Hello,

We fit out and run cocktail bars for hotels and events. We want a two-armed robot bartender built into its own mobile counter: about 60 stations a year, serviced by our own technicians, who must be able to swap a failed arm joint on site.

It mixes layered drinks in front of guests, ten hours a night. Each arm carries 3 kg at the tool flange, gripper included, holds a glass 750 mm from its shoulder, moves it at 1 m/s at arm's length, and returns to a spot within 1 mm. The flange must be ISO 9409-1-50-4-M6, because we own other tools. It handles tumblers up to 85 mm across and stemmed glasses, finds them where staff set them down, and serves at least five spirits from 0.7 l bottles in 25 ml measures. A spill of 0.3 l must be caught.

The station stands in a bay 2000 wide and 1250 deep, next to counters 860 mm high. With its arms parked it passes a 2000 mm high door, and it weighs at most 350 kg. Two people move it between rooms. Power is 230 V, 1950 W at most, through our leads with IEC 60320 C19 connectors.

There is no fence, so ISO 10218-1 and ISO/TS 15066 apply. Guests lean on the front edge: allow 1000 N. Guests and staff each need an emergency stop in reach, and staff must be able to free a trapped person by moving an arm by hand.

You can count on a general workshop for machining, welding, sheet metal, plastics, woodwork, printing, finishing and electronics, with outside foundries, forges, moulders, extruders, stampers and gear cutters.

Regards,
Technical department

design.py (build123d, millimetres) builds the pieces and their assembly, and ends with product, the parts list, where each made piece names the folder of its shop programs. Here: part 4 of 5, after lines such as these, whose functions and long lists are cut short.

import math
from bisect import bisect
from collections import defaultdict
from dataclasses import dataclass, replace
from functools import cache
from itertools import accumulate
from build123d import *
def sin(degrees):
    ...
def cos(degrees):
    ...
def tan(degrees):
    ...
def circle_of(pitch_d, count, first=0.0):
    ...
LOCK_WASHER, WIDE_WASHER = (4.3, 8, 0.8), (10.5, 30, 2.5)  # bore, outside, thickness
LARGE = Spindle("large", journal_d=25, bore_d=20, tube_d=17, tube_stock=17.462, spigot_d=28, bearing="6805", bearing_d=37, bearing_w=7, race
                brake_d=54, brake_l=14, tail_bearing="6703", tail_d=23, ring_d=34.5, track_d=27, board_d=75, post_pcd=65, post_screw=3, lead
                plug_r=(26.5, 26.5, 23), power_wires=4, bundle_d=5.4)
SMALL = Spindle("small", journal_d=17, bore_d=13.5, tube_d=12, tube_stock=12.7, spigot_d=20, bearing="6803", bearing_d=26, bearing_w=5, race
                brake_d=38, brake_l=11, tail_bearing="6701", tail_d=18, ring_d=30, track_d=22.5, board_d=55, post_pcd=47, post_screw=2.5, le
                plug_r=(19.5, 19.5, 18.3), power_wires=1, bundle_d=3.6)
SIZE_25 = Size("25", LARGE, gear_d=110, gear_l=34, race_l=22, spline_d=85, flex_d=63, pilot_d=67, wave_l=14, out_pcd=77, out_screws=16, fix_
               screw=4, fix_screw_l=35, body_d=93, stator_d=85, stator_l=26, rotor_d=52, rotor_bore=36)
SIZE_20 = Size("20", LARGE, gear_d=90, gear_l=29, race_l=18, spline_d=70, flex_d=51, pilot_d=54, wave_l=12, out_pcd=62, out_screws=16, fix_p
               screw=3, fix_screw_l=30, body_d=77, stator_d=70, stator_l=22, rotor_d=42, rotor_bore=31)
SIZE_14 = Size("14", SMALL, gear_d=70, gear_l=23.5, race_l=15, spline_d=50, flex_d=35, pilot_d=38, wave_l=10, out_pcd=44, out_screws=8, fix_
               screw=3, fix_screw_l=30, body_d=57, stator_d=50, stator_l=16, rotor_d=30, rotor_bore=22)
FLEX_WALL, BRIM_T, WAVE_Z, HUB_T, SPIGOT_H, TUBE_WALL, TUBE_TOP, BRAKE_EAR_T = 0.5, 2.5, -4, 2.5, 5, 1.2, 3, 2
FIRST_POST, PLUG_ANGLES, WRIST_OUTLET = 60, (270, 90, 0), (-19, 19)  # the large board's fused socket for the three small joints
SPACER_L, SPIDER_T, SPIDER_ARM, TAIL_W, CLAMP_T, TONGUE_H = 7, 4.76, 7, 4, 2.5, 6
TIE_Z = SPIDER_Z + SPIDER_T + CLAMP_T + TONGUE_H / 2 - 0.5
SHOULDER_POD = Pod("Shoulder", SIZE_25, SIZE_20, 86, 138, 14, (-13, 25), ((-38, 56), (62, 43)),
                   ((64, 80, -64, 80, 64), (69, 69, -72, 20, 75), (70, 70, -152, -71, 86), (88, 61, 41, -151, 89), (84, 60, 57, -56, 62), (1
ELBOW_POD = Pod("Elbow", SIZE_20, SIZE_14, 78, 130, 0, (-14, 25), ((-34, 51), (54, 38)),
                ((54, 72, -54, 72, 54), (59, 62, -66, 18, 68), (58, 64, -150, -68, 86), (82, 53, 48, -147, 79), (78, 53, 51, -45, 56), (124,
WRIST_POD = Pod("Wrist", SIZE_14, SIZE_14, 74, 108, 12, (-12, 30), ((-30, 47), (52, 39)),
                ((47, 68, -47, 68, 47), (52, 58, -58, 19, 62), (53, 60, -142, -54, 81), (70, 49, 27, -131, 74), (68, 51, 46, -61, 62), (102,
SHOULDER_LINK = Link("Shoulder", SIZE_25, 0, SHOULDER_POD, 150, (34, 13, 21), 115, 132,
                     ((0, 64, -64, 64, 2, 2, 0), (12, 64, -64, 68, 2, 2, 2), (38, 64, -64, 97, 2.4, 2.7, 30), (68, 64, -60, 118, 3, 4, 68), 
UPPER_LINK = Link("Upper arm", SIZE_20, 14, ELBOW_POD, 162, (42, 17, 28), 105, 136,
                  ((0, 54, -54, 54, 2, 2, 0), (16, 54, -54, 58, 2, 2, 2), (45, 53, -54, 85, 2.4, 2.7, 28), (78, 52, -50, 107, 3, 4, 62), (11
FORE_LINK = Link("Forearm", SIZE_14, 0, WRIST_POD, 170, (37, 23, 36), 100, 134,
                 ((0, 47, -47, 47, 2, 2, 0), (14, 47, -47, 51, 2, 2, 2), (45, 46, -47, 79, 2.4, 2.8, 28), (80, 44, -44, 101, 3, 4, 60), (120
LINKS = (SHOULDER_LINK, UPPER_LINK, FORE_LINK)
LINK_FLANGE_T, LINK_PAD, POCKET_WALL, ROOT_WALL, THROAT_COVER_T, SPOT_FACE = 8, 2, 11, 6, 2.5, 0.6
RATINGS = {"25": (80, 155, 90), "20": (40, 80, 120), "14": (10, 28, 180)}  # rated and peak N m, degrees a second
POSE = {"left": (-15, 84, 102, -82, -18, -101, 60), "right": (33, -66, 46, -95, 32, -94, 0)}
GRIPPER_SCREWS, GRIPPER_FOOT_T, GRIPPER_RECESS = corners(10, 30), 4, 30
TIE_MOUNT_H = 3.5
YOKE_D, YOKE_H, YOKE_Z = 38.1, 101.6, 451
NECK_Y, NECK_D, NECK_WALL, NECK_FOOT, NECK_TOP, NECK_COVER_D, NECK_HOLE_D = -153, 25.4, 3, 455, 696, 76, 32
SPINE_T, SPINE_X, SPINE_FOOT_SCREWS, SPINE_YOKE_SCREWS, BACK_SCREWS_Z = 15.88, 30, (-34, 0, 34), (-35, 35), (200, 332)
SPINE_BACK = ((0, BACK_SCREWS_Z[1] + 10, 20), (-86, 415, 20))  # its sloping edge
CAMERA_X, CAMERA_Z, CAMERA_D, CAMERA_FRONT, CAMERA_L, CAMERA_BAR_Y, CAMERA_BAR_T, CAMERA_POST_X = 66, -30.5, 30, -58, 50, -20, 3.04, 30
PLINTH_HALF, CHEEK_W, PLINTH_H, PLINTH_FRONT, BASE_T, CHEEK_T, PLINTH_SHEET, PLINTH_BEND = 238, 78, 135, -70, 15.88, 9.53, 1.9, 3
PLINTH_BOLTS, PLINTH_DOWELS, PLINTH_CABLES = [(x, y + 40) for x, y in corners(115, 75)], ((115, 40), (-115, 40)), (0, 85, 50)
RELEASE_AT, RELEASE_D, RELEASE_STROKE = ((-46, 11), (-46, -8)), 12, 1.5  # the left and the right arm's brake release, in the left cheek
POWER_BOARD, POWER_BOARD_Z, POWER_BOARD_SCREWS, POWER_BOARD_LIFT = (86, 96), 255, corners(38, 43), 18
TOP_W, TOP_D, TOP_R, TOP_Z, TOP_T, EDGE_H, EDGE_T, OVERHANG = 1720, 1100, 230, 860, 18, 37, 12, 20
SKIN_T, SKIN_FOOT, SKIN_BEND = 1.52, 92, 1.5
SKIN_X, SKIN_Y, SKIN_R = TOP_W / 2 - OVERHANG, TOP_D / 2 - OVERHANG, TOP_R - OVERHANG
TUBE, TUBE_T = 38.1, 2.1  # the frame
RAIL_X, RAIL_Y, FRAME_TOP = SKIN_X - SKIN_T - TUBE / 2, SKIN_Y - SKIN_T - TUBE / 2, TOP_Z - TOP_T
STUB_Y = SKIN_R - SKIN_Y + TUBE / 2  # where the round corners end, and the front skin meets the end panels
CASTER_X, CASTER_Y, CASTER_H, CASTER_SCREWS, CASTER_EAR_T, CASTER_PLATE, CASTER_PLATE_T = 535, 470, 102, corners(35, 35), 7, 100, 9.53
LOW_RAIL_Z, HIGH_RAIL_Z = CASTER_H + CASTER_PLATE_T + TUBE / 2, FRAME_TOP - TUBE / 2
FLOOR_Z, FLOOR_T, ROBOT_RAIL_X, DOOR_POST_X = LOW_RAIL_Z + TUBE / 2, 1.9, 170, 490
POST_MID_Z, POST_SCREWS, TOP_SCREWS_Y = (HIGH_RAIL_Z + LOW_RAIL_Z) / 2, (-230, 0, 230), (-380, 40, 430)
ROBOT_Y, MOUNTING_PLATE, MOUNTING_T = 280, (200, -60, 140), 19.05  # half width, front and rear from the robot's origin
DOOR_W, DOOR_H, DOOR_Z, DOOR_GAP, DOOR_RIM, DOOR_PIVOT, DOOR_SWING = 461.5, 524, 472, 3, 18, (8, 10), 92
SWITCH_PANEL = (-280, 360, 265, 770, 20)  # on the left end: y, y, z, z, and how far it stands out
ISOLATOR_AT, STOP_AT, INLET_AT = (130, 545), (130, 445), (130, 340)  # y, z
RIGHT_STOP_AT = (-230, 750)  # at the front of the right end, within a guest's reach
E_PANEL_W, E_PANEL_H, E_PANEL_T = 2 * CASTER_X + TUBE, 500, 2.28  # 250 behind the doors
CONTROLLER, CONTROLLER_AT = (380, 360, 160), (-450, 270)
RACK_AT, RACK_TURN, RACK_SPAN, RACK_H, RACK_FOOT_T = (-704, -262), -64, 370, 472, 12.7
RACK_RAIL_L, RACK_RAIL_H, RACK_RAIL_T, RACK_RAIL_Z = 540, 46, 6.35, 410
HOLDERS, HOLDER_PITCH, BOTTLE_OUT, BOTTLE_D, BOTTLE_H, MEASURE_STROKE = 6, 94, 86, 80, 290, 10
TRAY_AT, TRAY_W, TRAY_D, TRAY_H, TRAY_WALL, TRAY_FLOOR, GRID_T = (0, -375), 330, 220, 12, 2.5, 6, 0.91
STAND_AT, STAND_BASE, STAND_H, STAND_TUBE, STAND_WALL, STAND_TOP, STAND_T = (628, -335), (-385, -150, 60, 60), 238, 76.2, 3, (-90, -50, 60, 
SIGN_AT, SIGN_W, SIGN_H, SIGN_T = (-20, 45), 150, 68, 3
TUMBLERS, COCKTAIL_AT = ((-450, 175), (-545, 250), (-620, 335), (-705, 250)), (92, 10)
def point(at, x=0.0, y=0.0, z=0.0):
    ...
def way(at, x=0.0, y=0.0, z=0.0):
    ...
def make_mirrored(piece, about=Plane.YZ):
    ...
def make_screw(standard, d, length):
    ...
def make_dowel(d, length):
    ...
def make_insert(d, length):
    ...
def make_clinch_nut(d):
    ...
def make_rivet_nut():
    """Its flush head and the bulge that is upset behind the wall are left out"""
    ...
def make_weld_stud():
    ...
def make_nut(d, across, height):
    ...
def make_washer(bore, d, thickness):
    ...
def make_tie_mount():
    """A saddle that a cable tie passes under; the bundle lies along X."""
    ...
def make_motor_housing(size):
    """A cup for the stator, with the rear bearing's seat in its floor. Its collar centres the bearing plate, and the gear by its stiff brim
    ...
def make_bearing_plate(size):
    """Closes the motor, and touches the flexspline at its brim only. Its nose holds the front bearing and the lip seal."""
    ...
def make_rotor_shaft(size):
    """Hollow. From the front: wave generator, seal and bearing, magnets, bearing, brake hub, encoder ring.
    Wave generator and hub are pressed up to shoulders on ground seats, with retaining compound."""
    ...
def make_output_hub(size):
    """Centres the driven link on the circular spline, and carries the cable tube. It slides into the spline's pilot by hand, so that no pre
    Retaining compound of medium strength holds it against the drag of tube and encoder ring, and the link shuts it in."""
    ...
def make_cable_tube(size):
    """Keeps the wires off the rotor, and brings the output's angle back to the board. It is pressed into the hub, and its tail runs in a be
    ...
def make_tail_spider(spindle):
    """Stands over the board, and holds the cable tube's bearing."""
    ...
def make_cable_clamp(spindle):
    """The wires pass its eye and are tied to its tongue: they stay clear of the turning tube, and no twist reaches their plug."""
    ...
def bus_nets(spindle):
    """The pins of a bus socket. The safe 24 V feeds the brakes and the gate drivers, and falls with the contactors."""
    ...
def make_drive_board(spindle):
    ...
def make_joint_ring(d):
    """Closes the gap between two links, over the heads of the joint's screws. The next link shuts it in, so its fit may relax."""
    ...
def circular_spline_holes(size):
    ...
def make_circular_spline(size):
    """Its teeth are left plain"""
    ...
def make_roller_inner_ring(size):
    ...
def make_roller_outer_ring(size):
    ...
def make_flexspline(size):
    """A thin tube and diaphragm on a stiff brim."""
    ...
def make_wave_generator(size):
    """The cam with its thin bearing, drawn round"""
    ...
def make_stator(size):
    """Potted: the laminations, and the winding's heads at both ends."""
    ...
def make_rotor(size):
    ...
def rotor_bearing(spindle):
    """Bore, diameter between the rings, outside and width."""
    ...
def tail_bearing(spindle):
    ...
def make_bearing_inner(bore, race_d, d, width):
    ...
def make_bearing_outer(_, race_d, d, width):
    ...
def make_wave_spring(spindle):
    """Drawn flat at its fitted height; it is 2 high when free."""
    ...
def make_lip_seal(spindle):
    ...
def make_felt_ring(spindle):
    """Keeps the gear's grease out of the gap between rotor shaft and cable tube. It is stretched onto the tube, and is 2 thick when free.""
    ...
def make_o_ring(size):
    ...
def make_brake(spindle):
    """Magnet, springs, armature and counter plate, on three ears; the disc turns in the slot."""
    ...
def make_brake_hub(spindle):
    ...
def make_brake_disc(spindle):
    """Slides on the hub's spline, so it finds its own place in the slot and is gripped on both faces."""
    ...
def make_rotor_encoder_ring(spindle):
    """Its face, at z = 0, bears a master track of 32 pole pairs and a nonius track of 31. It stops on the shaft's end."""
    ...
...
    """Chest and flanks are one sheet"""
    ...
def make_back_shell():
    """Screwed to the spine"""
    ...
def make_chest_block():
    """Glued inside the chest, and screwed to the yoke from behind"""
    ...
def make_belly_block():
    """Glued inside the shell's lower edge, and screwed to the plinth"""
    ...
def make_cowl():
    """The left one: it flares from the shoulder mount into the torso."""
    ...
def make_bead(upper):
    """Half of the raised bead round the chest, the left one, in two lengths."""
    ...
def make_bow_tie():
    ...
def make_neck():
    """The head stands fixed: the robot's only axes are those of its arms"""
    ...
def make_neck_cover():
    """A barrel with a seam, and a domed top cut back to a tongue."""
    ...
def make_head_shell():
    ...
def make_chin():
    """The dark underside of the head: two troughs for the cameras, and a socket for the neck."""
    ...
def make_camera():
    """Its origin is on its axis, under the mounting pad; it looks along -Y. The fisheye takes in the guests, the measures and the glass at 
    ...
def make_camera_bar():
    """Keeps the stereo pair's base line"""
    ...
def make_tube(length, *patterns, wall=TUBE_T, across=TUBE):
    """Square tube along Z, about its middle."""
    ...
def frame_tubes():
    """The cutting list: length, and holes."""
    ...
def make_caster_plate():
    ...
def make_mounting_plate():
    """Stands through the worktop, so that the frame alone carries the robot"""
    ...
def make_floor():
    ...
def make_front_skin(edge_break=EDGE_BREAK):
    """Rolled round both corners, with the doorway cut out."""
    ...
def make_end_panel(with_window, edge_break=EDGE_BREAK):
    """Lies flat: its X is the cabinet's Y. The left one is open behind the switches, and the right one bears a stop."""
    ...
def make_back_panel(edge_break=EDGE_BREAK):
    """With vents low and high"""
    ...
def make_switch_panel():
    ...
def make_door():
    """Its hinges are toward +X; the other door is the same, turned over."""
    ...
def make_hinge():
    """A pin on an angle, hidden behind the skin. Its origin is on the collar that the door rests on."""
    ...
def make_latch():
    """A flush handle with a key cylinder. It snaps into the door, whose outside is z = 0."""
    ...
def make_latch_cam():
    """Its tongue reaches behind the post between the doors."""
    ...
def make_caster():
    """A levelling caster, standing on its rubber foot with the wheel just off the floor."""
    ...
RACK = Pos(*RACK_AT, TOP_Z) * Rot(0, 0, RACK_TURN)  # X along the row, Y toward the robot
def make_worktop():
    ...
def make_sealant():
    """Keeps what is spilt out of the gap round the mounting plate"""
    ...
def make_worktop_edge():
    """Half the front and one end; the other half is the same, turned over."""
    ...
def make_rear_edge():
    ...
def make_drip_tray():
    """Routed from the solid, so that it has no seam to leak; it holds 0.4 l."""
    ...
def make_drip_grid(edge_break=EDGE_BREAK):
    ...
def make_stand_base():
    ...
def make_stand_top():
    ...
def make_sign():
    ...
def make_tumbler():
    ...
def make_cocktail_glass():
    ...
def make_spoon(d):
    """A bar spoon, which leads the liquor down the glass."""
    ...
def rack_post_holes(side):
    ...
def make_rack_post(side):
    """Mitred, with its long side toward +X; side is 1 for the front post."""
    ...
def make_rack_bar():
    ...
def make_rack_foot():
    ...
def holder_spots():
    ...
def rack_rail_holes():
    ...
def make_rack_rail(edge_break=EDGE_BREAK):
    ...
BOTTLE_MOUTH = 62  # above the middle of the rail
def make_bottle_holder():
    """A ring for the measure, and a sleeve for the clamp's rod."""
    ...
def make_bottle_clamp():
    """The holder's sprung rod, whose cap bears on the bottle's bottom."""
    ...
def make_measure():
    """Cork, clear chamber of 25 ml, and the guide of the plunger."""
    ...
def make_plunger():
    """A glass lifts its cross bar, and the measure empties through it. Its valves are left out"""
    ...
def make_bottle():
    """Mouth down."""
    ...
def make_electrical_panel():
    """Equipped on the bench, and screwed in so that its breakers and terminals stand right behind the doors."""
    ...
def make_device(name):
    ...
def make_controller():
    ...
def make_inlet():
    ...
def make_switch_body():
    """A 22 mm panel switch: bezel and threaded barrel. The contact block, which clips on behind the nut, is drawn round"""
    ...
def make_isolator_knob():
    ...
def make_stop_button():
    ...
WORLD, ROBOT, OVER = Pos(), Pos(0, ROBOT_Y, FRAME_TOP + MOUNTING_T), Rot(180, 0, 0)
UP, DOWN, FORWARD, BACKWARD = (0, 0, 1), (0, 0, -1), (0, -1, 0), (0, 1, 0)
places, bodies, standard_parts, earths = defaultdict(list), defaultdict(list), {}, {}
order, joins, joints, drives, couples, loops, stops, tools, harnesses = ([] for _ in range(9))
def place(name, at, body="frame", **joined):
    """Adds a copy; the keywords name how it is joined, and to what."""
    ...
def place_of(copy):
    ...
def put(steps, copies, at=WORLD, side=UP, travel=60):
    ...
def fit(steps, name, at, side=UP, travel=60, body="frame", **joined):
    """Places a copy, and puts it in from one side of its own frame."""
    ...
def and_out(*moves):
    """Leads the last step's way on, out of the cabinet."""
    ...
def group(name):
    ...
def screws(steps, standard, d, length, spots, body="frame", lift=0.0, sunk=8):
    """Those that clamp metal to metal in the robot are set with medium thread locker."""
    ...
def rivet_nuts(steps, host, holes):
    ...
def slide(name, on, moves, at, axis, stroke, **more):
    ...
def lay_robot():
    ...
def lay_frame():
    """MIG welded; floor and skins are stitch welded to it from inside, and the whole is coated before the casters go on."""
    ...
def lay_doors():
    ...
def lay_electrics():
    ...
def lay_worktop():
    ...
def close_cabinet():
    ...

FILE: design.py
def lay_rack():
    steps, feet = group("rack"), []
    bar = fit(steps, "Rack bar", RACK * Pos(0, 0, RACK_H - TUBE / 2) * Rot(0, -90, 0))
    for name, side in (("Rack post front", 1), ("Rack post rear", -1)):
        feet.append(at := RACK * Pos(side * RACK_SPAN / 2, 0, 0) * Rot(0, 0, 90 - 90 * side))
        fit(steps, "Rack foot", at, DOWN, weld=(post := fit(steps, name, at, DOWN, weld=bar)))
        rivet_nuts(steps, post, rack_post_holes(side))
    put(order, ["@rack"])
    under = [at * Pos(0, 0, -TOP_T) * OVER for at in feet]
    put(order, [place("Wide washer", at) for at in under], WORLD, DOWN, 150)
    and_out((0, TOP_D, 0))
    screws(order, "ISO4762", 10, 35, under, lift=WIDE_WASHER[2], sunk=120)
    and_out((0, TOP_D, 0))
    at = RACK * Pos(0, TUBE / 2, RACK_RAIL_Z) * Rot(-90, 0, 0)
    fit(order, "Rack rail", at)
    screws(order, "ISO7380", 4, 16, [at * spot for spot in rack_rail_holes()[0].places])
    for k, x in enumerate(holder_spots()):
        at = RACK * Pos(x, TUBE / 2 + RACK_RAIL_T, RACK_RAIL_Z)
        holder = fit(order, "Bottle holder", at, BACKWARD, 25)
        screws(order, "ISO7380", 4, 10, [at * Pos(dx, 4, 0) * Rot(-90, 0, 0) for dx in (30, -30)])
        if k:
            at *= Pos(0, BOTTLE_OUT, 0)
            measure, plunger = place("Measure", at, press=holder), place("Plunger", at, f"plunger {k}")  # the bracket's ring is a spring clip
            put(order, [measure, plunger], at, DOWN, 90)
            and_out(point(Rot(0, 0, RACK_TURN), y=70), point(Rot(0, 0, RACK_TURN), RACK_RAIL_L))
            slide(f"measure {k}", "frame", f"plunger {k}", at, UP, MEASURE_STROKE, holds_by=[measure, plunger])
            fit(order, "Red bottle" if k == HOLDERS - 1 else "Bottle", at * Pos(0, 0, BOTTLE_MOUTH), UP, 30, rests=measure)
            clamp = fit(order, "Bottle clamp", place_of(holder), UP, 130, f"clamp {k}")
            slide(f"bottle clamp {k}", "frame", f"clamp {k}", place_of(holder) * Pos(0, 13, 200), UP, 40, holds_by=[holder, clamp])

def lay_bar_ware():
    tray = fit(order, "Drip tray", at := Pos(*TRAY_AT, TOP_Z - TRAY_H), rests="Worktop-1")
    fit(order, "Drip grid", at * Pos(0, 0, TRAY_H) * OVER, DOWN, rests=tray)
    base = fit(order, "Stand base", at := Pos(*STAND_AT, TOP_Z), rests="Worktop-1")
    column = fit(order, "Stand column", at * Pos(0, 0, STAND_T + STAND_H / 2), glue=base)
    fit(order, "Stand top", at * Pos(0, 0, STAND_T + STAND_H), glue=column)
    for name, spot in (("Sign", SIGN_AT), ("Cocktail glass", COCKTAIL_AT), *(("Tumbler", spot) for spot in TUMBLERS)):
        fit(order, name, Pos(*spot, TOP_Z), UP, 15, rests="Worktop-1")


def moved_to(pose):
    return {f"{arm} J{k + 1}": round(angle - POSE[arm][k], 1) for arm, angles in pose.items() for k, angle in enumerate(angles)}


def copies(name, piece):
    return [piece.moved(at) for at in places[name]]


def made(name, material, finish, **more):
    return {name: {"folder": name.lower().replace(" ", "_"), "material": material, "finish": finish, **more}}


def bought(name, what, material, finish, grams, *tapped, **more):
    threads = {"threads": [thread for holes in tapped for thread in holes.threads]} if tapped else {}
    return {name: {"bought": what, "material": material, "finish": finish, "grams": grams, **threads, **more}}


# ================================================================ Wiring

POWER_BOARD_AT = ROBOT * Plane((-SPINE_X - SPINE_T / 2 - POWER_BOARD_LIFT, 0, POWER_BOARD_Z), x_dir=FORWARD, z_dir=(-1, 0, 0)).location
E_PANEL_AT = Pos(0, STUB_Y + TUBE / 2 + E_PANEL_T, POST_MID_Z) * FRONTAL.location
MOTOR_PLUG_H = {"large": 19, "small": 11.5}  # from a board's underside to where the wires leave its plugs
ARM_SIZES, EFFICIENCY = [SIZE_25, *(size for link in LINKS for size in (link.pod.bend, link.pod.roll))], 0.65
JOINT_AMPS = [RATINGS[size.name][0] * math.radians(RATINGS[size.name][2]) / EFFICIENCY / 48 for size in ARM_SIZES]  # at rated torque and full speed
BUS_AMPS = [round(sum(JOINT_AMPS[k:]), 1) for k in range(len(ARM_SIZES))]  # of the 48 V, into each joint
BRAKE_AMPS = {"large": 0.29, "small": 0.17}
PHASES = {"25": ("AWG18", 5.7), "20": ("AWG20", 3.5), "14": ("AWG24", 1.4)}
CAN_PAIR, CAN_COLOURS = ("2x0.14 twisted pair, PTFE flex, robot cable", 1.8), (("CANH", "yellow"), ("CANL", "green"))
MAINS_ROW, DC_ROW, SIGNAL_ROW = 195, 218, 240  # the rows of ties on the electrical panel
JUMPERS = {"Shoulder": ((0, 32, -44), (24, 42, -30), (33, 38, -6)), "Elbow": ((16, 35, -40), (30, 40, -24), (33, 30, -4)), "Wrist": ((2, 23, -28), (18, 28, -20), (23, 25, -5))}  # their ways, in each pod
FREE_LENGTHS = {
    "motor 25": [70, 55],
    "motor 20": [65, 55],
    "motor 14": [50, 40],
    "left feed": [185, 75, 165],
    "right feed": [130, 75, 165],
    "shoulder": [55, 180, 110, 190, 55],
    "upper arm": [55, 160, 115, 165, 55],
    "forearm": [39, 155, 150, 140, 39],
    "shoulder jumper": [110],
    "elbow jumper": [90],
    "wrist jumper": [75],
    "gripper": [40, 151],
    "mains": [360, 475, 130, 58, 53, 65, 130, 150, 90, 275, 90, 85, 90, 80, 85, 67, 185],
    "drive power": [130, 135, 115, 65, 65, 65, 110, 130, 105, 110, 110, 110, 235, 240, 240, 550, 100, 95],
    "control": [200, 250, 210, 215, 240, 240, 635, 140, 160],
    "arm link": [930, 30.3, 60],
    "left stop": [270, 475],
    "right stop": [275, 310, 345, 290, 1010],
    "rear stop": [265, 660],
    "release": [100, 235, 175, 165],
    "pendant": [170, 975],
    "safety inputs": [175, 970],
    "cameras": [150, 995, 150, 975, 450, 100, 95, 375],
    "right door earth": [280],
    "left door earth": [280],
    "back panel earth": [300],
}


class Harness:
    """Laid at the step that the order has reached. Its free lengths stand in FREE_LENGTHS, in the order of its runs; both arms have the same, but for their feeds."""

    def __init__(self, name, arm=""):
        self.ends, self.holds, self.runs, self.wires, self.cables, self.lengths = {}, {}, [], [], [], iter(FREE_LENGTHS.get(name, ()))
        self.entry = {"name": f"{arm} {name}".strip(), "after": order[-1].get("steps", order)[-1]["put"][0],
                      "ends": self.ends, "holds": self.holds, "runs": self.runs, "wires": self.wires, "cables": self.cables}
        harnesses.append(self.entry)

    def plug(self, name, board, ref, **more):
        self.ends[name] = {"board": board, "ref": ref, **more}

    def end(self, name, copy, by, at, out, row=(1, 0, 0), **more):
        """An end on a bought unit, in that unit's own frame."""
        frame = place_of(copy)
        self.ends[name] = {"on": copy, "by": by, "at": point(frame, *at), "out": way(frame, *out), "row": way(frame, *row), **more}

    def tie(self, name, mount, bundle_d, **more):
        self.holds[name] = {"tie": mount, "at": point(place_of(mount), z=TIE_MOUNT_H + bundle_d / 2), "along": way(place_of(mount), 1), **more}

    def new_tie(self, name, host, at, bundle_d):
        """Sticks a mount on, and ties the bundle to it."""
        self.entry["after"] = fit(order, "Tie mount", at, UP, 10, glue=host)
        self.tie(name, self.entry["after"], bundle_d)

    def run(self, *stations, **more):
        via = [item for station in stations[:-1] for item in ((station, next(self.lengths, 0)) if isinstance(station, str) else (station,))]
        self.runs.append({"via": [*via, stations[-1]], **more})

    def wire(self, size, amps, *links):
        for net, start, end, colour in map(str.split, links):
            self.wires.append([net, start, end, f"{size} {colour}", amps])

    def cable(self, kind, d, start, end, *cores):
        self.cables.append({"kind": kind, "d": d, "from": start, "to": end, "cores": [[net, str(a), str(b), colour, amps] for net, a, b, colour, amps in cores]})

    def through_shaft(self, name, module, plug, **more):
        """From a bus plug over to the module's clamp, where the wires are tied, and along the axis to the output's side."""
        self.holds[name] = {"tie": module.clamp, "at": point(module.board_at, z=TIE_Z), "along": way(module.board_at, *UP), **more}
        span = module.size.spindle.plug_r[plug]
        return [point(module.board_at, *circle_of(span, 1, PLUG_ANGLES[plug])[0], TIE_Z + 3 + span / 2), name, point(module.at, z=SPIGOT_H)]

    def bus(self, module, number, suffix=""):
        """The fine-stranded wires that go from drive to drive. In the shafts they lie loose side by side, so that each takes its own twist."""
        self.plug("in", module.board, "J1", fitted_in_place=number % 2 == 0, keyed="both bus sockets carry the same nets, so a swap does no harm")
        spindle, brakes = module.size.spindle, sum(BRAKE_AMPS[size.spindle.name] for size in ARM_SIZES[number - 1:])
        nets, power = bus_nets(spindle), BUS_AMPS[number - 1] / spindle.power_wires
        kinds = {"+48V": (20, "red", power), "GND": (20, "black", power + (1 + brakes) / spindle.power_wires), "+24V": (24, "orange", 1), "+24V_SAFE": (22, "violet", brakes)}
        for pin, net in enumerate(nets, 1):
            if net in kinds:
                gauge, colour, amps = kinds[net]
                self.wire(f"AWG{gauge} PTFE flex", round(amps, 2), f"{renamed(net, suffix)} out.{pin} in.{pin} {colour}")
        self.cable(*CAN_PAIR, "out", "in", *((renamed(net, suffix), nets.index(net) + 1, nets.index(net) + 1, colour, 0.05) for net, colour in CAN_COLOURS))


def renamed(net, suffix):
    """The power board has nets of its own for each arm, and the elbow's drive one for the wrist's 48 V."""
    return f"{net}{suffix}>{net}" if suffix and net != "GND" and (suffix != "_WRIST" or net == "+48V") else net


def link_ties(link):
    """One saddle on the floor of the well and one on that of the pocket, each outside its ring of screws."""
    (root, root_at), (end, end_at) = link_joints(link)
    floor = LINK_FLANGE_T + SPOT_FACE
    return [root_at * Rot(0, 0, 180) * Pos(root.out_pcd / 2 + 9, 0, floor), end_at * Rot(0, 0, -90) * Pos(-end.out_pcd / 2 - 14, 0, floor)]


def wire_motor(arm, number, module):
    size, spindle, (gauge, amps) = module.size, module.size.spindle, PHASES[module.size.name]
    leads = Harness(f"motor {size.name}", f"{arm} J{number}")
    leads.plug("drive", module.board, "J3", fitted_in_place=True)
    leads.end("motor", module.stator, "lead", (spindle.lead_r, 0, size.z_stator + 1), DOWN, BACKWARD, pitch=spindle.lead_d / 4)
    leads.end("brake", module.brake, "solder", (*circle_of(spindle.brake_d, 1, 25)[0], -4), (cos(25), 0, -1), (-sin(25), cos(25), 0), pitch=1.6)
    notch = spindle.notch_r + spindle.lead_d / 2
    over = (notch + spindle.plug_r[2]) / 2 + 1, MOTOR_PLUG_H[spindle.name] + 3
    for name, y in (("motor", 1.2), ("brake", -1.8)):
        leads.run(name, point(module.board_at, notch, y), point(module.board_at, over[0], y, over[1]), "drive")
    leads.wire(f"{gauge} PTFE", amps, "U motor.1 drive.1 brown", "V motor.2 drive.2 black", "W motor.3 drive.5 grey")
    leads.wire("AWG22 PTFE", BRAKE_AMPS[spindle.name], "+24V_SAFE brake.1 drive.3 red", "COIL brake.2 drive.4 blue")


def wire_arm(arm, side, modules, frames, ties, gripper):
    feed, first, letter = Harness(f"{arm} feed"), modules[0], arm[0].upper()
    (y0, z0, _), (y1, z1, _) = SPINE_BACK
    slope = Plane((side * SPINE_X, (y0 + y1) / 2, (z0 + z1) / 2), x_dir=(0, y1 - y0, z1 - z0), z_dir=(0, z1 - z0, y0 - y1))
    feed.plug("out", "Power board-1", "J3" if side > 0 else "J4", keyed=f"marked {letter}")
    for name, along in (("low", -28), ("high", 40)):
        feed.new_tie(name, "Spine plate-1" if side > 0 else "Spine plate-2", ROBOT * slope.location * Pos(along, 0, 0), LARGE.bundle_d + 1)
        and_out((0, 400, 0))
    feed.run("out", point(ROBOT, -85, side * 21, 320), point(ROBOT, -50 + 15 * (side > 0), 6 + side * 6, 358), "low", "high", point(first.board_at, z=75), "in", cover="braid")
    feed.bus(first, 1, f"_{letter}")
    for k, link in enumerate(LINKS):
        (root, bend, roll), (link_at, pod_at) = modules[2 * k:2 * k + 3], frames[2 * k:2 * k + 2]
        (x, lean, knee), z = link.throat, link.pod.bend_z + LINK_PAD
        x, duct = x + z * tan(lean) + knee * tan((90 - lean) / 2), knee + 9.5
        loom = Harness(link.name.lower(), arm)
        loom.plug("out", root.board, "J2", fitted_in_place=True)
        loom.tie("well", ties[k][0], bend.size.spindle.bundle_d, after=ties[k][1])  # before the throat is closed
        loom.tie("pocket", ties[k][1], bend.size.spindle.bundle_d)
        loom.run("out", *loom.through_shaft("root", root, 1, after=f"@{root.name} tail"), "well")  # threaded and tied while the roll joint is on the bench
        loom.run("well", *(point(link_at, x - duct * cos(turned), 0, z - knee + duct * sin(turned)) for turned in (lean, 55, 85)), "pocket", cover="braid")  # against the rough core
        loom.run("pocket", *loom.through_shaft("end", bend, 0)[::-1], "in")
        loom.bus(bend, 2 * k + 2)
        jumper, to_wrist = Harness(f"{link.pod.name.lower()} jumper", arm), bend.size.spindle is not roll.size.spindle
        jumper.plug("out", bend.board, "J4" if to_wrist else "J2")
        jumper.run("out", *(point(pod_at, *spot) for spot in JUMPERS[link.pod.name]), "in", cover="braid")
        jumper.bus(roll, 2 * k + 3, "_WRIST" * to_wrist)
    tool, pin = Harness("gripper", arm), {net: k for k, net in enumerate(bus_nets(SMALL), 1)}
    tool.plug("out", modules[-1].board, "J2", fitted_in_place=True)
    tool.end("tool", gripper, "lead", (0, 0, GRIPPER_RECESS), DOWN, pitch=1.2)  # potted into the gripper
    tool.run("out", *tool.through_shaft("clamp", modules[-1], 1), "tool")
    tool.wire("AWG24 PTFE flex", 0.6, f"+24V out.{pin['+24V']} tool.1 orange", f"GND out.{pin['GND']} tool.2 black")
    tool.cable(*CAN_PAIR, "out", "tool", *((net, pin[net], k, colour, 0.05) for k, (net, colour) in enumerate(CAN_COLOURS, 3)))


def panel_tie(loom, name, x, y, bundle_d, turned=0):
    loom.new_tie(name, "Electrical panel-1", E_PANEL_AT * Pos(x, y, E_PANEL_T) * Rot(0, 0, turned), bundle_d)
    and_out((0, -110, 0), (DOOR_W / 2 - x, 0, -y), (0, -TOP_D, 0))


def wall_tie(loom, name, side, y, z, bundle_d):
    at = Plane((side * (SKIN_X - SKIN_T), y, z), x_dir=BACKWARD, z_dir=(-side, 0, 0))
    loom.new_tie(name, "Right end panel-1" if side > 0 else "Left end panel-1", at.location, bundle_d)
    and_out((-side * 150, 0, 0), (0, TOP_D, 0))


def rail_tie(loom, name, rail, x, y, turned, bundle_d):
    """Under a rail of the frame's top."""
    loom.new_tie(name, rail, Pos(x, y, HIGH_RAIL_Z - TUBE / 2) * OVER * Rot(0, 0, turned), bundle_d)
    and_out((0, 0, -25), (TUBE, 0, 0), (0, TOP_D, 0))
    return name


def over_the_panel(loom, side, bundle_d):
    """Back along one of the rails that carry the robot."""
    return [rail_tie(loom, f"r{k}", "Cross rail-4" if side > 0 else "Cross rail-5", side * ROBOT_RAIL_X, y, 90, bundle_d) for k, y in enumerate((STUB_Y + TUBE / 2, -50, 180))]


def terminals(loom, name, copy, x, depth):
    """A row of screw terminals in the upper face of a unit on the panel."""
    loom.end(name, copy, "ferrule", (x, 0, depth), BACKWARD, pitch=6)


def socket(loom, name, by, x, **more):
    """Along the rear edge of the controller's top."""
    loom.end(name, "Controller-1", by, (x, CONTROLLER[1] / 2 - 25, CONTROLLER[2]), UP, **more)


def wire_mains():
    loom = Harness("mains")
    loom.end("inlet", "Mains inlet-1", "spade 6.3", (0, 0, -45), DOWN, pitch=10)
    loom.end("switch", "Isolator-1", "ferrule", (0, 0, -50), DOWN, pitch=4.5)
    loom.end("stud", earths["panel"], "ring M4", (0, 0, LOCK_WASHER[2]), BACKWARD, UP)
    loom.end("frame", earths["frame"], "ring M4", (0, 0, LOCK_WASHER[2]), FORWARD, UP)
    for name, copy, x, depth in (("earth", "Earth bar-1", 0, 9), ("breaker", "Breaker-1", 0, 35), ("rail", "Terminal rail-1", 0, 25), ("24", "Supply 24 V-1", -32, 15),
                                 ("48a", "Supply 48 V-1", -40, 20), ("48b", "Supply 48 V-2", -40, 20)):
        terminals(loom, name, copy, x, depth)
    wall_tie(loom, "wall", -1, -100, STOP_AT[1] + 50, 8)
    loom.new_tie("post", "Rear post-6", E_PANEL_AT * Pos(-CASTER_X, MAINS_ROW, E_PANEL_T + TUBE), 8)
    and_out((0, -70, 0), (CASTER_X - DOOR_W / 2, 0, 0), (0, -TOP_D, 0))
    for k, (x, d) in enumerate(((-420, 8), (-364, 11), (-313, 12), (-252, 11), (-130, 9), (15, 6.5))):
        panel_tie(loom, f"t{k}", x, MAINS_ROW, d)
    loom.run("inlet", "wall", "post", "t0", "t1", "t2", "t3", "t4", "t5", "48b")
    loom.run("switch", "wall", cover="ties")
    for branch in ("t0 earth", "t1 breaker", "t2 rail", "t3 24", "t4 48a", "earth stud", "t0 frame"):
        loom.run(*branch.split())
    loom.wire("2.5 mm2", 8.5, "L_IN inlet.1 switch.1 brown", "N_IN inlet.3 switch.3 blue", "L_ON switch.2 breaker.1 brown", "N_ON switch.4 breaker.2 blue")
    loom.wire("1.5 mm2", 8.5, "L breaker.3 rail.1 brown", "N breaker.4 rail.5 blue")
    loom.wire("2.5 mm2", 0, "PE inlet.2 earth.2 green-yellow", "PE earth.1 stud.1 green-yellow", "PE earth.6 frame.1 green-yellow")
    for k, supply in enumerate(("24", "48a", "48b")):
        loom.wire("1.5 mm2", 3.7 if k else 1, f"L rail.{2 + k} {supply}.1 brown", f"N rail.{6 + k} {supply}.2 blue")
        loom.wire("1.5 mm2", 0, f"PE earth.{3 + k} {supply}.3 green-yellow")


def wire_earth(name, stud):
    """From a post to a door or panel, with a loop for its travel."""
    lead, (x, y, z) = Harness(f"{name} earth"), point(place_of(stud), z=70)
    for end, washer, out in (("frame", earths[name], (-x, 0, 0)), ("leaf", stud, UP)):
        lead.end(end, washer, "ring M4", (0, 0, LOCK_WASHER[2]), way(place_of(washer).inverse(), *out), UP)
    lead.run("frame", [x, y, z + 30], "leaf")
    lead.wire("2.5 mm2 flex", 0, "PE frame.1 leaf.1 green-yellow")


def riser(x, y):
    """Up through the bush in the plinth, off its centre by x and y."""
    return [point(ROBOT, PLINTH_CABLES[0] + x, PLINTH_CABLES[1] + y, z) for z in (-MOUNTING_T - 15, BASE_T + 15)]


def spine_tie(loom, name, side, y, z, bundle_d, lean=0):
    at = Plane((side * (SPINE_X + SPINE_T / 2), y, z), x_dir=(0, -sin(lean), cos(lean)), z_dir=(side, 0, 0))
    loom.new_tie(name, "Spine plate-1" if side > 0 else "Spine plate-2", ROBOT * at.location, bundle_d)
    and_out((0, 400, 0))


def wire_drive_power():
    """The 48 V takes two poles of each contactor, and the brakes' 24 V the third."""
    loom = Harness("drive power")
    for name, copy, x, depth in (("24", "Supply 24 V-1", 42, 20), ("48a", "Supply 48 V-1", 35, 28), ("48b", "Supply 48 V-2", 35, 28), ("breaker", "DC breaker-1", 0, 35),
                                 ("k1", "Contactor-1", 0, 35), ("k2", "Contactor-2", 0, 35), ("chopper", "Brake chopper-1", 0, 22)):
        terminals(loom, name, copy, x, depth)
    loom.plug("board", "Power board-1", "J1")
    loom.plug("brakes", "Power board-1", "J5")
    for k, (x, d) in enumerate(((-75, 5), (55, 11), (165, 12), (228, 12), (289, 12), (352, 11))):
        panel_tie(loom, f"t{k}", x, DC_ROW, d)
    rail = over_the_panel(loom, 1, 9.5)
    spine_tie(loom, "spine", -1, 30, 150, 9.5)
    loom.run("24", "t0", "t1", "t2", "t3", "t4", "t5", "chopper")
    for branch in ("48a t1", "48b t2", "breaker t3", "k1 t4", "k2 t5"):
        loom.run(*branch.split())
    loom.run("t1", point(E_PANEL_AT, ROBOT_RAIL_X - 25, E_PANEL_H / 2 + 25, 60), *rail, point(ROBOT, 30, 70, -100), *riser(-10, 8), "spine", "board", cover="braid")
    loom.run("spine", "brakes")
    for k, supply in enumerate(("48a", "48b")):
        loom.wire("AWG12 PTFE", BUS_AMPS[0], f"+48V_SUPPLY{k} {supply}.1 breaker.{1 + k} red", f"+48V_FUSED{k} breaker.{3 + k} k1.{1 + k} red", f"+48V_LINK{k} k1.{4 + k} k2.{1 + k} red",
                  f"+48V_IN k2.{4 + k} chopper.{1 + k} red", f"GND {supply}.2 chopper.{5 + k} black", f"+48V_IN chopper.{3 + k} board.{1 + k} red", f"GND chopper.{7 + k} board.{3 + k} black")
    brakes = round(sum(BRAKE_AMPS[size.spindle.name] for size in ARM_SIZES), 1)
    loom.wire("AWG16 PTFE", 2 * brakes, "+24V_SUPPLY 24.1 k1.3 violet", "+24V_LINK k1.6 k2.3 violet", "+24V_SAFE_IN k2.6 brakes.1 violet", "GND 24.2 brakes.2 black")
    loom.wire("AWG16 PTFE", brakes, "+24V_SUPPLY 24.3 brakes.3 orange")


def wire_control():
    loom = Harness("control")
    for name, copy, x, depth in (("24", "Supply 24 V-1", 5, 24), ("k1", "Contactor-1", 0, 72), ("k2", "Contactor-2", 0, 72)):
        terminals(loom, name, copy, x, depth)
    socket(loom, "safety", "pluggable 3.81 10", 140)
    for k, (x, d) in enumerate(((-240, 7), (-40, 5), (200, 5))):
        panel_tie(loom, f"t{k}", x, SIGNAL_ROW, d)
    loom.run("k2", "t2", "t1", "t0", point(E_PANEL_AT, -260, E_PANEL_H / 2 + 25, 60), *over_the_panel(loom, -1, 7), "safety", cover="ties")
    for branch in ("24 t0", "k1 t2"):
        loom.run(*branch.split(), cover="ties")
    loom.wire("1.5 mm2", 5, "+24V_SUPPLY 24.1 safety.1 red", "GND 24.2 safety.2 black")
    for k in (1, 2):
        loom.wire("AWG22", 0.2, *(f"K{k}_{net} k{k}.{pin} safety.{4 * k + pin - 2} blue" for pin, net in enumerate(("COIL", "RETURN", "MIRROR1", "MIRROR2"), 1)))


def wire_arm_link():
    """Both CAN buses and the arms' logic supply, in a screened cable away from the switchgear."""
    loom = Harness("arm link")
    socket(loom, "controller", "pluggable 3.81 6", 90)
    loom.plug("board", "Power board-1", "J2")
    spine_tie(loom, "spine", -1, -10, 150, 6.5)
    loom.ends["jacket"] = {"by": "strip", "at": point(Pos(loom.holds["spine"]["at"]), z=30), "along": UP}
    loom.run("controller", *riser(-10, -9), "spine", "jacket")
    loom.run("jacket", "board", cover="twisted")
    cores = list(enumerate(zip("+24V_IN GND CANH_L CANL_L CANH_R CANL_R".split(), "white brown green yellow grey pink".split(), (2, 2, 0.05, 0.05, 0.05, 0.05)), 1))
    loom.cable("6x0.34 screened cable, three twisted pairs", 6.5, "controller", "jacket", *((net, pin, pin, colour, amps) for pin, (net, colour, amps) in cores))
    for pin, (net, colour, amps) in cores:
        loom.wire("0.34 mm2", amps, f"{net} jacket.{pin} board.{pin} {colour}")


def wire_stop(name, number):
    """Each stop's two channels have their own inputs on the safety processor."""
    loom = Harness(name)
    loom.end("stop", f"Stop switch-{number}", "ferrule", (0, 0, -50), DOWN, pitch=4.5)
    socket(loom, "controller", "pluggable 3.81 4", 30 * number - 50, keyed=f"coded {number}")
    loom.cable("4x0.34 cable", 5.2, "stop", "controller", *((f"{name} {pin}", pin, pin, colour, 0.05) for pin, colour in enumerate(("brown", "white", "blue", "black"), 1)))
    return loom


def wire_stops():
    left = wire_stop("left stop", 1)
    wall_tie(left, "wall", -1, SWITCH_PANEL[1], STOP_AT[1], 5.2)
    left.run("stop", "wall", "controller")
    right = wire_stop("right stop", 2)
    for name, y in (("near", 0), ("far", 300)):
        wall_tie(right, name, 1, y, RIGHT_STOP_AT[1], 5.2)
    right.run("stop", "near", "far", *(rail_tie(right, f"r{k}", "Rear rail-2", x, RAIL_Y, 0, 5.2) for k, x in enumerate((620, 340))), [0, RAIL_Y - 60, 700], "controller")


def wire_cameras():
    loom, head = Harness("cameras"), ROBOT * HEAD
    spine_tie(loom, "high", 1, -62, 320, 6, 35)
    spine_tie(loom, "middle", 1, -16, 240, 6, 28)
    spine_tie(loom, "low", 1, 25, 160, 6, 25)
    loom.new_tie("plate", "Mounting plate-1", ROBOT * Pos(60, -35, -MOUNTING_T) * OVER * Rot(0, 0, 60), 6)
    and_out((0, 0, -150), (0, TOP_D, 0))
    loom.holds["neck"] = {"by": "glue", "on": "Neck-1", "at": point(ROBOT, 0, NECK_Y + NECK_D / 2 - NECK_WALL - 3.2, NECK_TOP - 6), "along": UP}
    for k, side in enumerate((1, -1), 1):
        loom.end(f"camera{k}", f"Camera-{k}", "JST GH 4", (0, CAMERA_FRONT + CAMERA_L - CAMERA_BAR_Y, 4), BACKWARD)
        socket(loom, f"usb{k}", "USB-C", -180 + 20 * k)
        loom.run(f"camera{k}", point(head, side * CAMERA_X, 12, -8), point(head, side * 35, 24, 22), "neck")
        loom.run("plate", f"usb{k}")
        loom.cables.append({"kind": "USB cable", "d": 3.2, "from": f"camera{k}", "to": f"usb{k}", "amps": 0.2})
    loom.run("neck", point(ROBOT, 0, NECK_Y, YOKE_Z - YOKE_H / 2), point(ROBOT, 10, NECK_Y + 3, 370), point(ROBOT, 42, -112, 345), "high", "middle", "low", point(ROBOT, 42, 62, 80), *riser(6, -13)[::-1], "plate")


def wire_plinth():
    """The plinth's sockets come with their cables, which are led down before the plinth is closed."""
    for k, (name, copy, depth) in enumerate((("pendant", "Pendant socket-1", 10), ("safety inputs", "Terminal block-1", 8))):
        loom = Harness(name)
        loom.end("panel", copy, "mould", (0, 0, -depth), DOWN)
        socket(loom, "controller", "M12 8", -100 + 35 * k, keyed=("pins", "sockets")[k])
        loom.tie("base", f"Tie mount-{k + 1}", 6.3)
        loom.run("panel", point(ROBOT, CHEEK_W - PLINTH_HALF, 50 - 15 * k, 58), "base", *riser(1 + 8 * k, 15 - 5 * k)[::-1], "controller")
        colours = "white brown green yellow grey pink blue red".split()
        loom.cable("8x0.25 cable", 6.3, "panel", "controller", *((f"{name} {pin}", pin, pin, colour, 0.2) for pin, colour in enumerate(colours, 1)))
    loom = wire_stop("rear stop", 3)
    loom.new_tie("plate", "Mounting plate-1", ROBOT * Pos(-80, 120, -MOUNTING_T) * OVER * Rot(0, 0, 15), 5.2)
    and_out((0, 0, -150), (0, TOP_D, 0))
    loom.run("stop", *riser(15, -1)[::-1], "plate", point(ROBOT, -ROBOT_RAIL_X, 140, -MOUNTING_T - 2 * TUBE), "controller")
    loom = Harness("release")
    loom.plug("board", "Power board-1", "J6")
    spine_tie(loom, "spine", -1, -38, 150, 3.5)
    loom.tie("base", "Tie mount-3", 3.5)
    loom.run("board", "spine", point(ROBOT, -42, -58, 70), point(ROBOT, 36, -58, 28), "base", cover="sleeve")
    for k, arm in enumerate(POSE):
        loom.end(arm, f"Release switch-{k + 1}", "solder", (0, 0, -18), DOWN, pitch=5)
        loom.run("base", point(ROBOT, PLINTH_HALF - CHEEK_W, -20, 75 - 12 * k), arm, cover="sleeve")
        loom.wire("AWG20", 1.7, f"+24V_RELEASE board.{2 * k + 1} {arm}.1 orange", f"BRAKES_{arm[0].upper()} board.{2 * k + 2} {arm}.2 violet")


# ================================================================ The product

ALLOY, ALLOY_SHEET, CAST, STEEL, STEEL_SHEET, STAINLESS = "aluminium 6061-T6", "aluminium 5052-H32", "aluminium A356", "mild steel S235", "steel DC01", "stainless steel 304"
WHITE, NAVY = "white paint", "#232060"
GEAR = "strain wave reducer size {}, 100:1, high-torque hat type, with its crossed roller bearing"
MOTORS = {"25": "frameless servo motor 85 x 26, 48 V 400 W 1.4 Nm", "20": "frameless servo motor 70 x 22, 48 V 250 W 0.74 Nm", "14": "frameless servo motor 50 x 16, 48 V 100 W 0.27 Nm"}
BRAKE, TAIL_BEARING = "spring-applied brake 24 V {} Nm, with splined hub", "thin-section ball bearing {0.tail_bearing} ZZ, {0.tube_d} x {0.tail_d} x 4"
ENCODER = "magnetic nonius ring, 32 and 31 pole pairs, for the {}, on a set-screw hub of bore {:g}"
GRIPPER = "electric two-finger linkage gripper 24 V, 110 stroke, servo motor with worm gearbox"
LATCH, HOLDER, MEASURE = "flush quarter-turn cabinet latch with detents", "bottle bracket with sprung rod", "spirit measure 25 ml with return spring"
ISOLATOR, STOP = "rotary isolator switch 230 V 20 A, two poles", "emergency stop button 24 V, latching, two NC contacts"
RELEASE = "push button 12 mm, 36 V 2 A, with return spring"

if __name__ == "__main__":
    lay_frame()
    lay_electrics()
    lay_worktop()
    lay_robot()
    lay_rack()
    lay_bar_ware()
    lay_doors()
    close_cabinet()
    assembly = Compound(children=[
        *copies("Motor housing 25", make_motor_housing(SIZE_25)),  # Motor housing 25
        *copies("Bearing plate 25", make_bearing_plate(SIZE_25)),  # Bearing plate 25
        *copies("Rotor shaft 25", make_rotor_shaft(SIZE_25)),  # Rotor shaft 25
        *copies("Output hub 25", make_output_hub(SIZE_25)),  # Output hub 25
        *copies("Cable tube 25", make_cable_tube(SIZE_25)),  # Cable tube 25
        *copies("Circular spline 25", make_circular_spline(SIZE_25)),  # Circular spline 25
        *copies("Crossed roller inner ring 25", make_roller_inner_ring(SIZE_25)),  # Crossed roller inner ring 25
        *copies("Crossed roller outer ring 25", make_roller_outer_ring(SIZE_25)),  # Crossed roller outer ring 25
        *copies("Flexspline 25", make_flexspline(SIZE_25)),  # Flexspline 25
        *copies("Wave generator 25", make_wave_generator(SIZE_25)),  # Wave generator 25
        *copies("Stator 25", make_stator(SIZE_25)),  # Stator 25
        *copies("Rotor 25", make_rotor(SIZE_25)),  # Rotor 25
        *copies("O ring 25", make_o_ring(SIZE_25)),  # O ring 25
        *copies("Motor housing 20", make_motor_housing(SIZE_20)),  # Motor housing 20
        *copies("Bearing plate 20", make_bearing_plate(SIZE_20)),  # Bearing plate 20
        *copies("Rotor shaft 20", make_rotor_shaft(SIZE_20)),  # Rotor shaft 20
        *copies("Output hub 20", make_output_hub(SIZE_20)),  # Output hub 20
        *copies("Cable tube 20", make_cable_tube(SIZE_20)),  # Cable tube 20
        *copies("Circular spline 20", make_circular_spline(SIZE_20)),  # Circular spline 20
        *copies("Crossed roller inner ring 20", make_roller_inner_ring(SIZE_20)),  # Crossed roller inner ring 20
        *copies("Crossed roller outer ring 20", make_roller_outer_ring(SIZE_20)),  # Crossed roller outer ring 20
        *copies("Flexspline 20", make_flexspline(SIZE_20)),  # Flexspline 20
        *copies("Wave generator 20", make_wave_generator(SIZE_20)),  # Wave generator 20
        *copies("Stator 20", make_stator(SIZE_20)),  # Stator 20
        *copies("Rotor 20", make_rotor(SIZE_20)),  # Rotor 20
        *copies("O ring 20", make_o_ring(SIZE_20)),  # O ring 20
        *copies("Motor housing 14", make_motor_housing(SIZE_14)),  # Motor housing 14
        *copies("Bearing plate 14", make_bearing_plate(SIZE_14)),  # Bearing plate 14
        *copies("Rotor shaft 14", make_rotor_shaft(SIZE_14)),  # Rotor shaft 14
        *copies("Output hub 14", make_output_hub(SIZE_14)),  # Output hub 14
        *copies("Cable tube 14", make_cable_tube(SIZE_14)),  # Cable tube 14
        *copies("Circular spline 14", make_circular_spline(SIZE_14)),  # Circular spline 14
        *copies("Crossed roller inner ring 14", make_roller_inner_ring(SIZE_14)),  # Crossed roller inner ring 14
        *copies("Crossed roller outer ring 14", make_roller_outer_ring(SIZE_14)),  # Crossed roller outer ring 14
        *copies("Flexspline 14", make_flexspline(SIZE_14)),  # Flexspline 14
        *copies("Wave generator 14", make_wave_generator(SIZE_14)),  # Wave generator 14
        *copies("Stator 14", make_stator(SIZE_14)),  # Stator 14
        *copies("Rotor 14", make_rotor(SIZE_14)),  # Rotor 14
        *copies("O ring 14", make_o_ring(SIZE_14)),  # O ring 14
        *copies("Drive board large", make_drive_board(LARGE)),  # Drive board large
        *copies("Bearing 6805 inner ring", make_bearing_inner(*rotor_bearing(LARGE))),  # Bearing 6805 inner ring
        *copies("Bearing 6805 outer ring", make_bearing_outer(*rotor_bearing(LARGE))),  # Bearing 6805 outer ring
        *copies("Wave spring large", make_wave_spring(LARGE)),  # Wave spring large
        *copies("Lip seal large", make_lip_seal(LARGE)),  # Lip seal large
        *copies("Brake large", make_brake(LARGE)),  # Brake large
        *copies("Brake hub large", make_brake_hub(LARGE)),  # Brake hub large
        *copies("Brake disc large", make_brake_disc(LARGE)),  # Brake disc large
        *copies("Rotor encoder ring large", make_rotor_encoder_ring(LARGE)),  # Rotor encoder ring large
        *copies("Output encoder ring large", make_output_encoder_ring(LARGE)),  # Output encoder ring large
        *copies("Standoff large", make_standoff(LARGE.post_screw, standoff_l(LARGE))),  # Standoff large
        *copies("Spacer large", make_standoff(LARGE.post_screw, SPACER_L)),  # Spacer large
        *copies("Tail spider large", make_tail_spider(LARGE)),  # Tail spider large
        *copies("Bearing 6703 inner ring", make_bearing_inner(*tail_bearing(LARGE))),  # Bearing 6703 inner ring
        *copies("Bearing 6703 outer ring", make_bearing_outer(*tail_bearing(LARGE))),  # Bearing 6703 outer ring
        *copies("Cable clamp large", make_cable_clamp(LARGE)),  # Cable clamp large
        *copies("Drive board small", make_drive_board(SMALL)),  # Drive board small
        *copies("Bearing 6803 inner ring", make_bearing_inner(*rotor_bearing(SMALL))),  # Bearing 6803 inner ring
        *copies("Bearing 6803 outer ring", make_bearing_outer(*rotor_bearing(SMALL))),  # Bearing 6803 outer ring
        *copies("Wave spring small", make_wave_spring(SMALL)),  # Wave spring small
        *copies("Lip seal small", make_lip_seal(SMALL)),  # Lip seal small
        *copies("Brake small", make_brake(SMALL)),  # Brake small
        *copies("Brake hub small", make_brake_hub(SMALL)),  # Brake hub small
        *copies("Brake disc small", make_brake_disc(SMALL)),  # Brake disc small
        *copies("Rotor encoder ring small", make_rotor_encoder_ring(SMALL)),  # Rotor encoder ring small
        *copies("Output encoder ring small", make_output_encoder_ring(SMALL)),  # Output encoder ring small
        *copies("Standoff small", make_standoff(SMALL.post_screw, standoff_l(SMALL))),  # Standoff small
        *copies("Spacer small", make_standoff(SMALL.post_screw, SPACER_L)),  # Spacer small
        *copies("Tail spider small", make_tail_spider(SMALL)),  # Tail spider small
        *copies("Bearing 6701 inner ring", make_bearing_inner(*tail_bearing(SMALL))),  # Bearing 6701 inner ring
        *copies("Bearing 6701 outer ring", make_bearing_outer(*tail_bearing(SMALL))),  # Bearing 6701 outer ring
        *copies("Cable clamp small", make_cable_clamp(SMALL)),  # Cable clamp small
        *copies("Joint ring 128", make_joint_ring(128)),  # Joint ring 128
        *copies("Joint ring 108", make_joint_ring(108)),  # Joint ring 108
        *copies("Joint ring 94", make_joint_ring(94)),  # Joint ring 94
        *copies("Joint ring 84", make_joint_ring(84)),  # Joint ring 84
        *copies("Shoulder link", make_link(SHOULDER_LINK)),  # Shoulder link
        *copies("Shoulder link cover", make_link_cover(SHOULDER_LINK)),  # Shoulder link cover
        *copies("Shoulder throat cover", make_throat_cover(SHOULDER_LINK)),  # Shoulder throat cover
        *copies("Shoulder pod", make_pod(SHOULDER_POD)),  # Shoulder pod
        *copies("Shoulder pod cover", make_pod_cover(SHOULDER_POD)),  # Shoulder pod cover
        *copies("Upper arm link", make_link(UPPER_LINK)),  # Upper arm link
        *copies("Upper arm link cover", make_link_cover(UPPER_LINK)),  # Upper arm link cover
        *copies("Port plate", make_port_plate()),  # Port plate
        *copies("Port cap", make_port_cap()),  # Port cap
        *copies("Upper arm throat cover", make_throat_cover(UPPER_LINK)),  # Upper arm throat cover
        *copies("Elbow pod", make_pod(ELBOW_POD)),  # Elbow pod
        *copies("Elbow pod cover", make_pod_cover(ELBOW_POD)),  # Elbow pod cover
        *copies("Forearm link", make_link(FORE_LINK)),  # Forearm link
        *copies("Forearm link cover", make_link_cover(FORE_LINK)),  # Forearm link cover
        *copies("Forearm throat cover", make_throat_cover(FORE_LINK)),  # Forearm throat cover
        *copies("Wrist pod", make_pod(WRIST_POD)),  # Wrist pod
        *copies("Wrist pod cover", make_pod_cover(WRIST_POD)),  # Wrist pod cover
        *copies("Tool flange", make_tool_flange()),  # Tool flange
        *copies("Gripper adapter", make_gripper_adapter()),  # Gripper adapter
        *copies("Gripper body", make_gripper_body()),  # Gripper body

        *copies("Gripper crank A", make_gripper_link(0)),  # Gripper crank A
        *copies("Gripper crank B", make_gripper_link(0.5)),  # Gripper crank B
        *copies("Gripper rocker", make_gripper_link()),  # Gripper rocker
        *copies("Gripper jaw", make_gripper_jaw()),  # Gripper jaw
        *copies("Finger", make_finger()),  # Finger
        *copies("Finger pad", make_finger_pad()),  # Finger pad
        *copies("Tie mount", make_tie_mount()),  # Tie mount
        *copies("Cable bush", make_cable_bush()),  # Cable bush
        *copies("Power board", make_power_board()),  # Power board
        *copies("Shoulder mount", make_shoulder_mount()),  # Shoulder mount
        *copies("Yoke wing", make_yoke_wing()),  # Yoke wing
        *copies("Yoke block", make_yoke_block()),  # Yoke block
        *copies("Spine plate", make_spine_plate()),  # Spine plate
        *copies("Neck", make_neck()),  # Neck
        *copies("Camera bar", make_camera_bar()),  # Camera bar
        *copies("Plinth base", make_plinth_base()),  # Plinth base
        *copies("Outer cheek", make_cheek_plate(True)),  # Outer cheek
        *copies("Inner cheek", make_cheek_plate(False)),  # Inner cheek
        *copies("Cheek cover left", make_cheek_cover()),  # Cheek cover left
        *copies("Cheek cover right", make_mirrored(make_cheek_cover())),  # Cheek cover right
        *copies("Plinth cover", make_plinth_cover()),  # Plinth cover
        *copies("Connector panel", make_connector_panel()),  # Connector panel
        *copies("Vent panel", make_vent_panel()),  # Vent panel
        *copies("Terminal block", make_terminal_block()),  # Terminal block
        *copies("Pendant socket", make_pendant_socket()),  # Pendant socket
        *copies("Bridging plug", make_bridging_plug()),  # Bridging plug
        *copies("Louvre", make_louvre()),  # Louvre
        *copies("Release switch", make_release_switch()),  # Release switch
        *copies("Release button", make_release_button()),  # Release button
        *copies("Release nut", make_nut(RELEASE_D, 14, 2.5)),  # Release nut
        *copies("Front shell", make_front_shell()),  # Front shell
        *copies("Back shell", make_back_shell()),  # Back shell
        *copies("Chest block", make_chest_block()),  # Chest block
        *copies("Belly block", make_belly_block()),  # Belly block
        *copies("Cowl left", make_cowl()),  # Cowl left
        *copies("Cowl right", make_mirrored(make_cowl(), Plane.XZ)),  # Cowl right
        *copies("Lower bead left", make_bead(False)),  # Lower bead left
        *copies("Lower bead right", make_mirrored(make_bead(False))),  # Lower bead right
        *copies("Upper bead left", make_bead(True)),  # Upper bead left
        *copies("Upper bead right", make_mirrored(make_bead(True))),  # Upper bead right
        *copies("Bow tie", make_bow_tie()),  # Bow tie
        *copies("Neck cover", make_neck_cover()),  # Neck cover
        *copies("Head shell", make_head_shell()),  # Head shell
        *copies("Chin", make_chin()),  # Chin
        *copies("Camera", make_camera()),  # Camera
        *copies("Front rail", make_tube(*frame_tubes()["Front rail"])),  # Front rail
        *copies("Rear rail", make_tube(*frame_tubes()["Rear rail"])),  # Rear rail
        *copies("Cross rail", make_tube(*frame_tubes()["Cross rail"])),  # Cross rail
        *copies("Bearer", make_tube(*frame_tubes()["Bearer"])),  # Bearer
        *copies("Side rail", make_tube(*frame_tubes()["Side rail"])),  # Side rail
        *copies("Stub rail", make_tube(*frame_tubes()["Stub rail"])),  # Stub rail
        *copies("Post", make_tube(*frame_tubes()["Post"])),  # Post
        *copies("Rear post", make_tube(*frame_tubes()["Rear post"])),  # Rear post
        *copies("Door post", make_tube(*frame_tubes()["Door post"])),  # Door post
        *copies("Caster plate", make_caster_plate()),  # Caster plate
        *copies("Mounting plate", make_mounting_plate()),  # Mounting plate
        *copies("Rack bar", make_rack_bar()),  # Rack bar
        *copies("Rack foot", make_rack_foot()),  # Rack foot
        *copies("Rack post front", make_rack_post(1)),  # Rack post front
        *copies("Rack post rear", make_rack_post(-1)),  # Rack post rear
        *copies("Floor", make_floor()),  # Floor
        *copies("Front skin", make_front_skin()),  # Front skin
        *copies("Back panel", make_back_panel()),  # Back panel
        *copies("Switch panel", make_switch_panel()),  # Switch panel
        *copies("Door", make_door()),  # Door
        *copies("Left end panel", make_end_panel(True)),  # Left end panel
        *copies("Right end panel", make_end_panel(False)),  # Right end panel
        *copies("Electrical panel", make_electrical_panel()),  # Electrical panel
        *copies("Worktop", make_worktop()),  # Worktop
        *copies("Worktop edge", make_worktop_edge()),  # Worktop edge
        *copies("Rear edge", make_rear_edge()),  # Rear edge
        *copies("Drip tray", make_drip_tray()),  # Drip tray
        *copies("Drip grid", make_drip_grid()),  # Drip grid
        *copies("Rack rail", make_rack_rail()),  # Rack rail
        *copies("Stand base", make_stand_base()),  # Stand base
        *copies("Stand column", make_tube(STAND_H, wall=STAND_WALL, across=STAND_TUBE)),  # Stand column
        *copies("Stand top", make_stand_top()),  # Stand top
        *copies("Sign", make_sign()),  # Sign
        *copies("Caster", make_caster()),  # Caster
        *copies("Hinge", make_hinge()),  # Hinge
        *copies("Latch", make_latch()),  # Latch
        *copies("Latch cam", make_latch_cam()),  # Latch cam
        *copies("Bottle holder", make_bottle_holder()),  # Bottle holder
        *copies("Bottle clamp", make_bottle_clamp()),  # Bottle clamp
        *copies("Measure", make_measure()),  # Measure
        *copies("Plunger", make_plunger()),  # Plunger
        *copies("Bottle", make_bottle()),  # Bottle
        *copies("Red bottle", make_bottle()),  # Red bottle
        *copies("Tumbler", make_tumbler()),  # Tumbler
        *copies("Cocktail glass", make_cocktail_glass()),  # Cocktail glass
        *copies("Spoon", make_spoon(5)),  # Spoon
        *copies("Breaker", make_device("Breaker")),  # Breaker
        *copies("DC breaker", make_device("DC breaker")),  # DC breaker
        *copies("Earth bar", make_device("Earth bar")),  # Earth bar
        *copies("Terminal rail", make_device("Terminal rail")),  # Terminal rail
        *copies("Supply 24 V", make_device("Supply 24 V")),  # Supply 24 V
        *copies("Supply 48 V", make_device("Supply 48 V")),  # Supply 48 V
        *copies("Contactor", make_device("Contactor")),  # Contactor
        *copies("Brake chopper", make_device("Brake chopper")),  # Brake chopper
        *copies("Controller", make_controller()),  # Controller
        *copies("Mains inlet", make_inlet()),  # Mains inlet
        *copies("Isolator", make_switch_body()),  # Isolator
        *copies("Isolator knob", make_isolator_knob()),  # Isolator knob
        *copies("Stop switch", make_switch_body()),  # Stop switch
        *copies("Stop button", make_stop_button()),  # Stop button
        *copies("Switch nut", make_nut(22, 27, 5)),  # Switch nut
        *copies("Nut M4", make_nut(4, 7, 3.2)),  # Nut M4
        *copies("Rivet nut", make_rivet_nut()),  # Rivet nut
        *copies("Weld stud", make_weld_stud()),  # Weld stud
        *copies("Sealant", make_sealant()),  # Sealant
        *copies("Felt ring large", make_felt_ring(LARGE)),  # Felt ring large
        *copies("Felt ring small", make_felt_ring(SMALL)),  # Felt ring small
        *copies("Wide washer", make_washer(*WIDE_WASHER)),  # Wide washer
        *copies("Earth lock washer", make_washer(*LOCK_WASHER)),  # Earth lock washer
        *copies("Button screw M2.5x6", make_screw("ISO7380", 2.5, 6)),  # Button screw M2.5x6
        *copies("Button screw M3x8", make_screw("ISO7380", 3, 8)),  # Button screw M3x8
        *copies("Button screw M4x10", make_screw("ISO7380", 4, 10)),  # Button screw M4x10
        *copies("Button screw M4x12", make_screw("ISO7380", 4, 12)),  # Button screw M4x12
        *copies("Button screw M4x16", make_screw("ISO7380", 4, 16)),  # Button screw M4x16
        *copies("Cap screw M2.5x6", make_screw("ISO4762", 2.5, 6)),  # Cap screw M2.5x6
        *copies("Cap screw M2.5x10", make_screw("ISO4762", 2.5, 10)),  # Cap screw M2.5x10
        *copies("Cap screw M2.5x12", make_screw("ISO4762", 2.5, 12)),  # Cap screw M2.5x12
        *copies("Cap screw M3x6", make_screw("ISO4762", 3, 6)),  # Cap screw M3x6
        *copies("Cap screw M3x10", make_screw("ISO4762", 3, 10)),  # Cap screw M3x10
        *copies("Cap screw M3x12", make_screw("ISO4762", 3, 12)),  # Cap screw M3x12
        *copies("Cap screw M3x16", make_screw("ISO4762", 3, 16)),  # Cap screw M3x16
        *copies("Cap screw M3x30", make_screw("ISO4762", 3, 30)),  # Cap screw M3x30
        *copies("Cap screw M4x12", make_screw("ISO4762", 4, 12)),  # Cap screw M4x12
        *copies("Cap screw M4x16", make_screw("ISO4762", 4, 16)),  # Cap screw M4x16
        *copies("Cap screw M4x35", make_screw("ISO4762", 4, 35)),  # Cap screw M4x35
        *copies("Cap screw M4x45", make_screw("ISO4762", 4, 45)),  # Cap screw M4x45
        *copies("Cap screw M6x12", make_screw("ISO4762", 6, 12)),  # Cap screw M6x12
        *copies("Cap screw M6x25", make_screw("ISO4762", 6, 25)),  # Cap screw M6x25
        *copies("Cap screw M8x16", make_screw("ISO4762", 8, 16)),  # Cap screw M8x16
        *copies("Cap screw M8x25", make_screw("ISO4762", 8, 25)),  # Cap screw M8x25
        *copies("Cap screw M8x45", make_screw("ISO4762", 8, 45)),  # Cap screw M8x45
        *copies("Cap screw M10x35", make_screw("ISO4762", 10, 35)),  # Cap screw M10x35
        *copies("Clinch nut M3", make_clinch_nut(3)),  # Clinch nut M3
        *copies("Clinch nut M4", make_clinch_nut(4)),  # Clinch nut M4
        *copies("Countersunk screw M3x8", make_screw("ISO10642", 3, 8)),  # Countersunk screw M3x8
        *copies("Dowel 3x14", make_dowel(3, 14)),  # Dowel 3x14
        *copies("Dowel 6x12", make_dowel(6, 12)),  # Dowel 6x12
        *copies("Dowel 8x24", make_dowel(8, 24)),  # Dowel 8x24
        *copies("Insert M3x6", make_insert(3, 6)),  # Insert M3x6
        *copies("Insert M4x8", make_insert(4, 8)),  # Insert M4x8
        *copies("Set screw M2x5", make_screw("ISO4026", 2, 5)),  # Set screw M2x5
        *copies("Set screw M6x8", make_screw("ISO4026", 6, 8)),  # Set screw M6x8
    ])
    product = {
        "name": "Two-arm bartending robot workstation",
        "yearly": 60,
        "pieces": {
            **made("Motor housing 25", ALLOY, "anodised aluminium"),
            **made("Bearing plate 25", ALLOY, "anodised aluminium"),
            **made("Rotor shaft 25", "alloy steel 42CrMo4", "steel"),
            **made("Output hub 25", ALLOY, "anodised aluminium"),
            **made("Cable tube 25", STAINLESS, "stainless steel"),
            **bought("Circular spline 25", GEAR.format(25), "steel", "steel", 300, *circular_spline_holes(SIZE_25)),
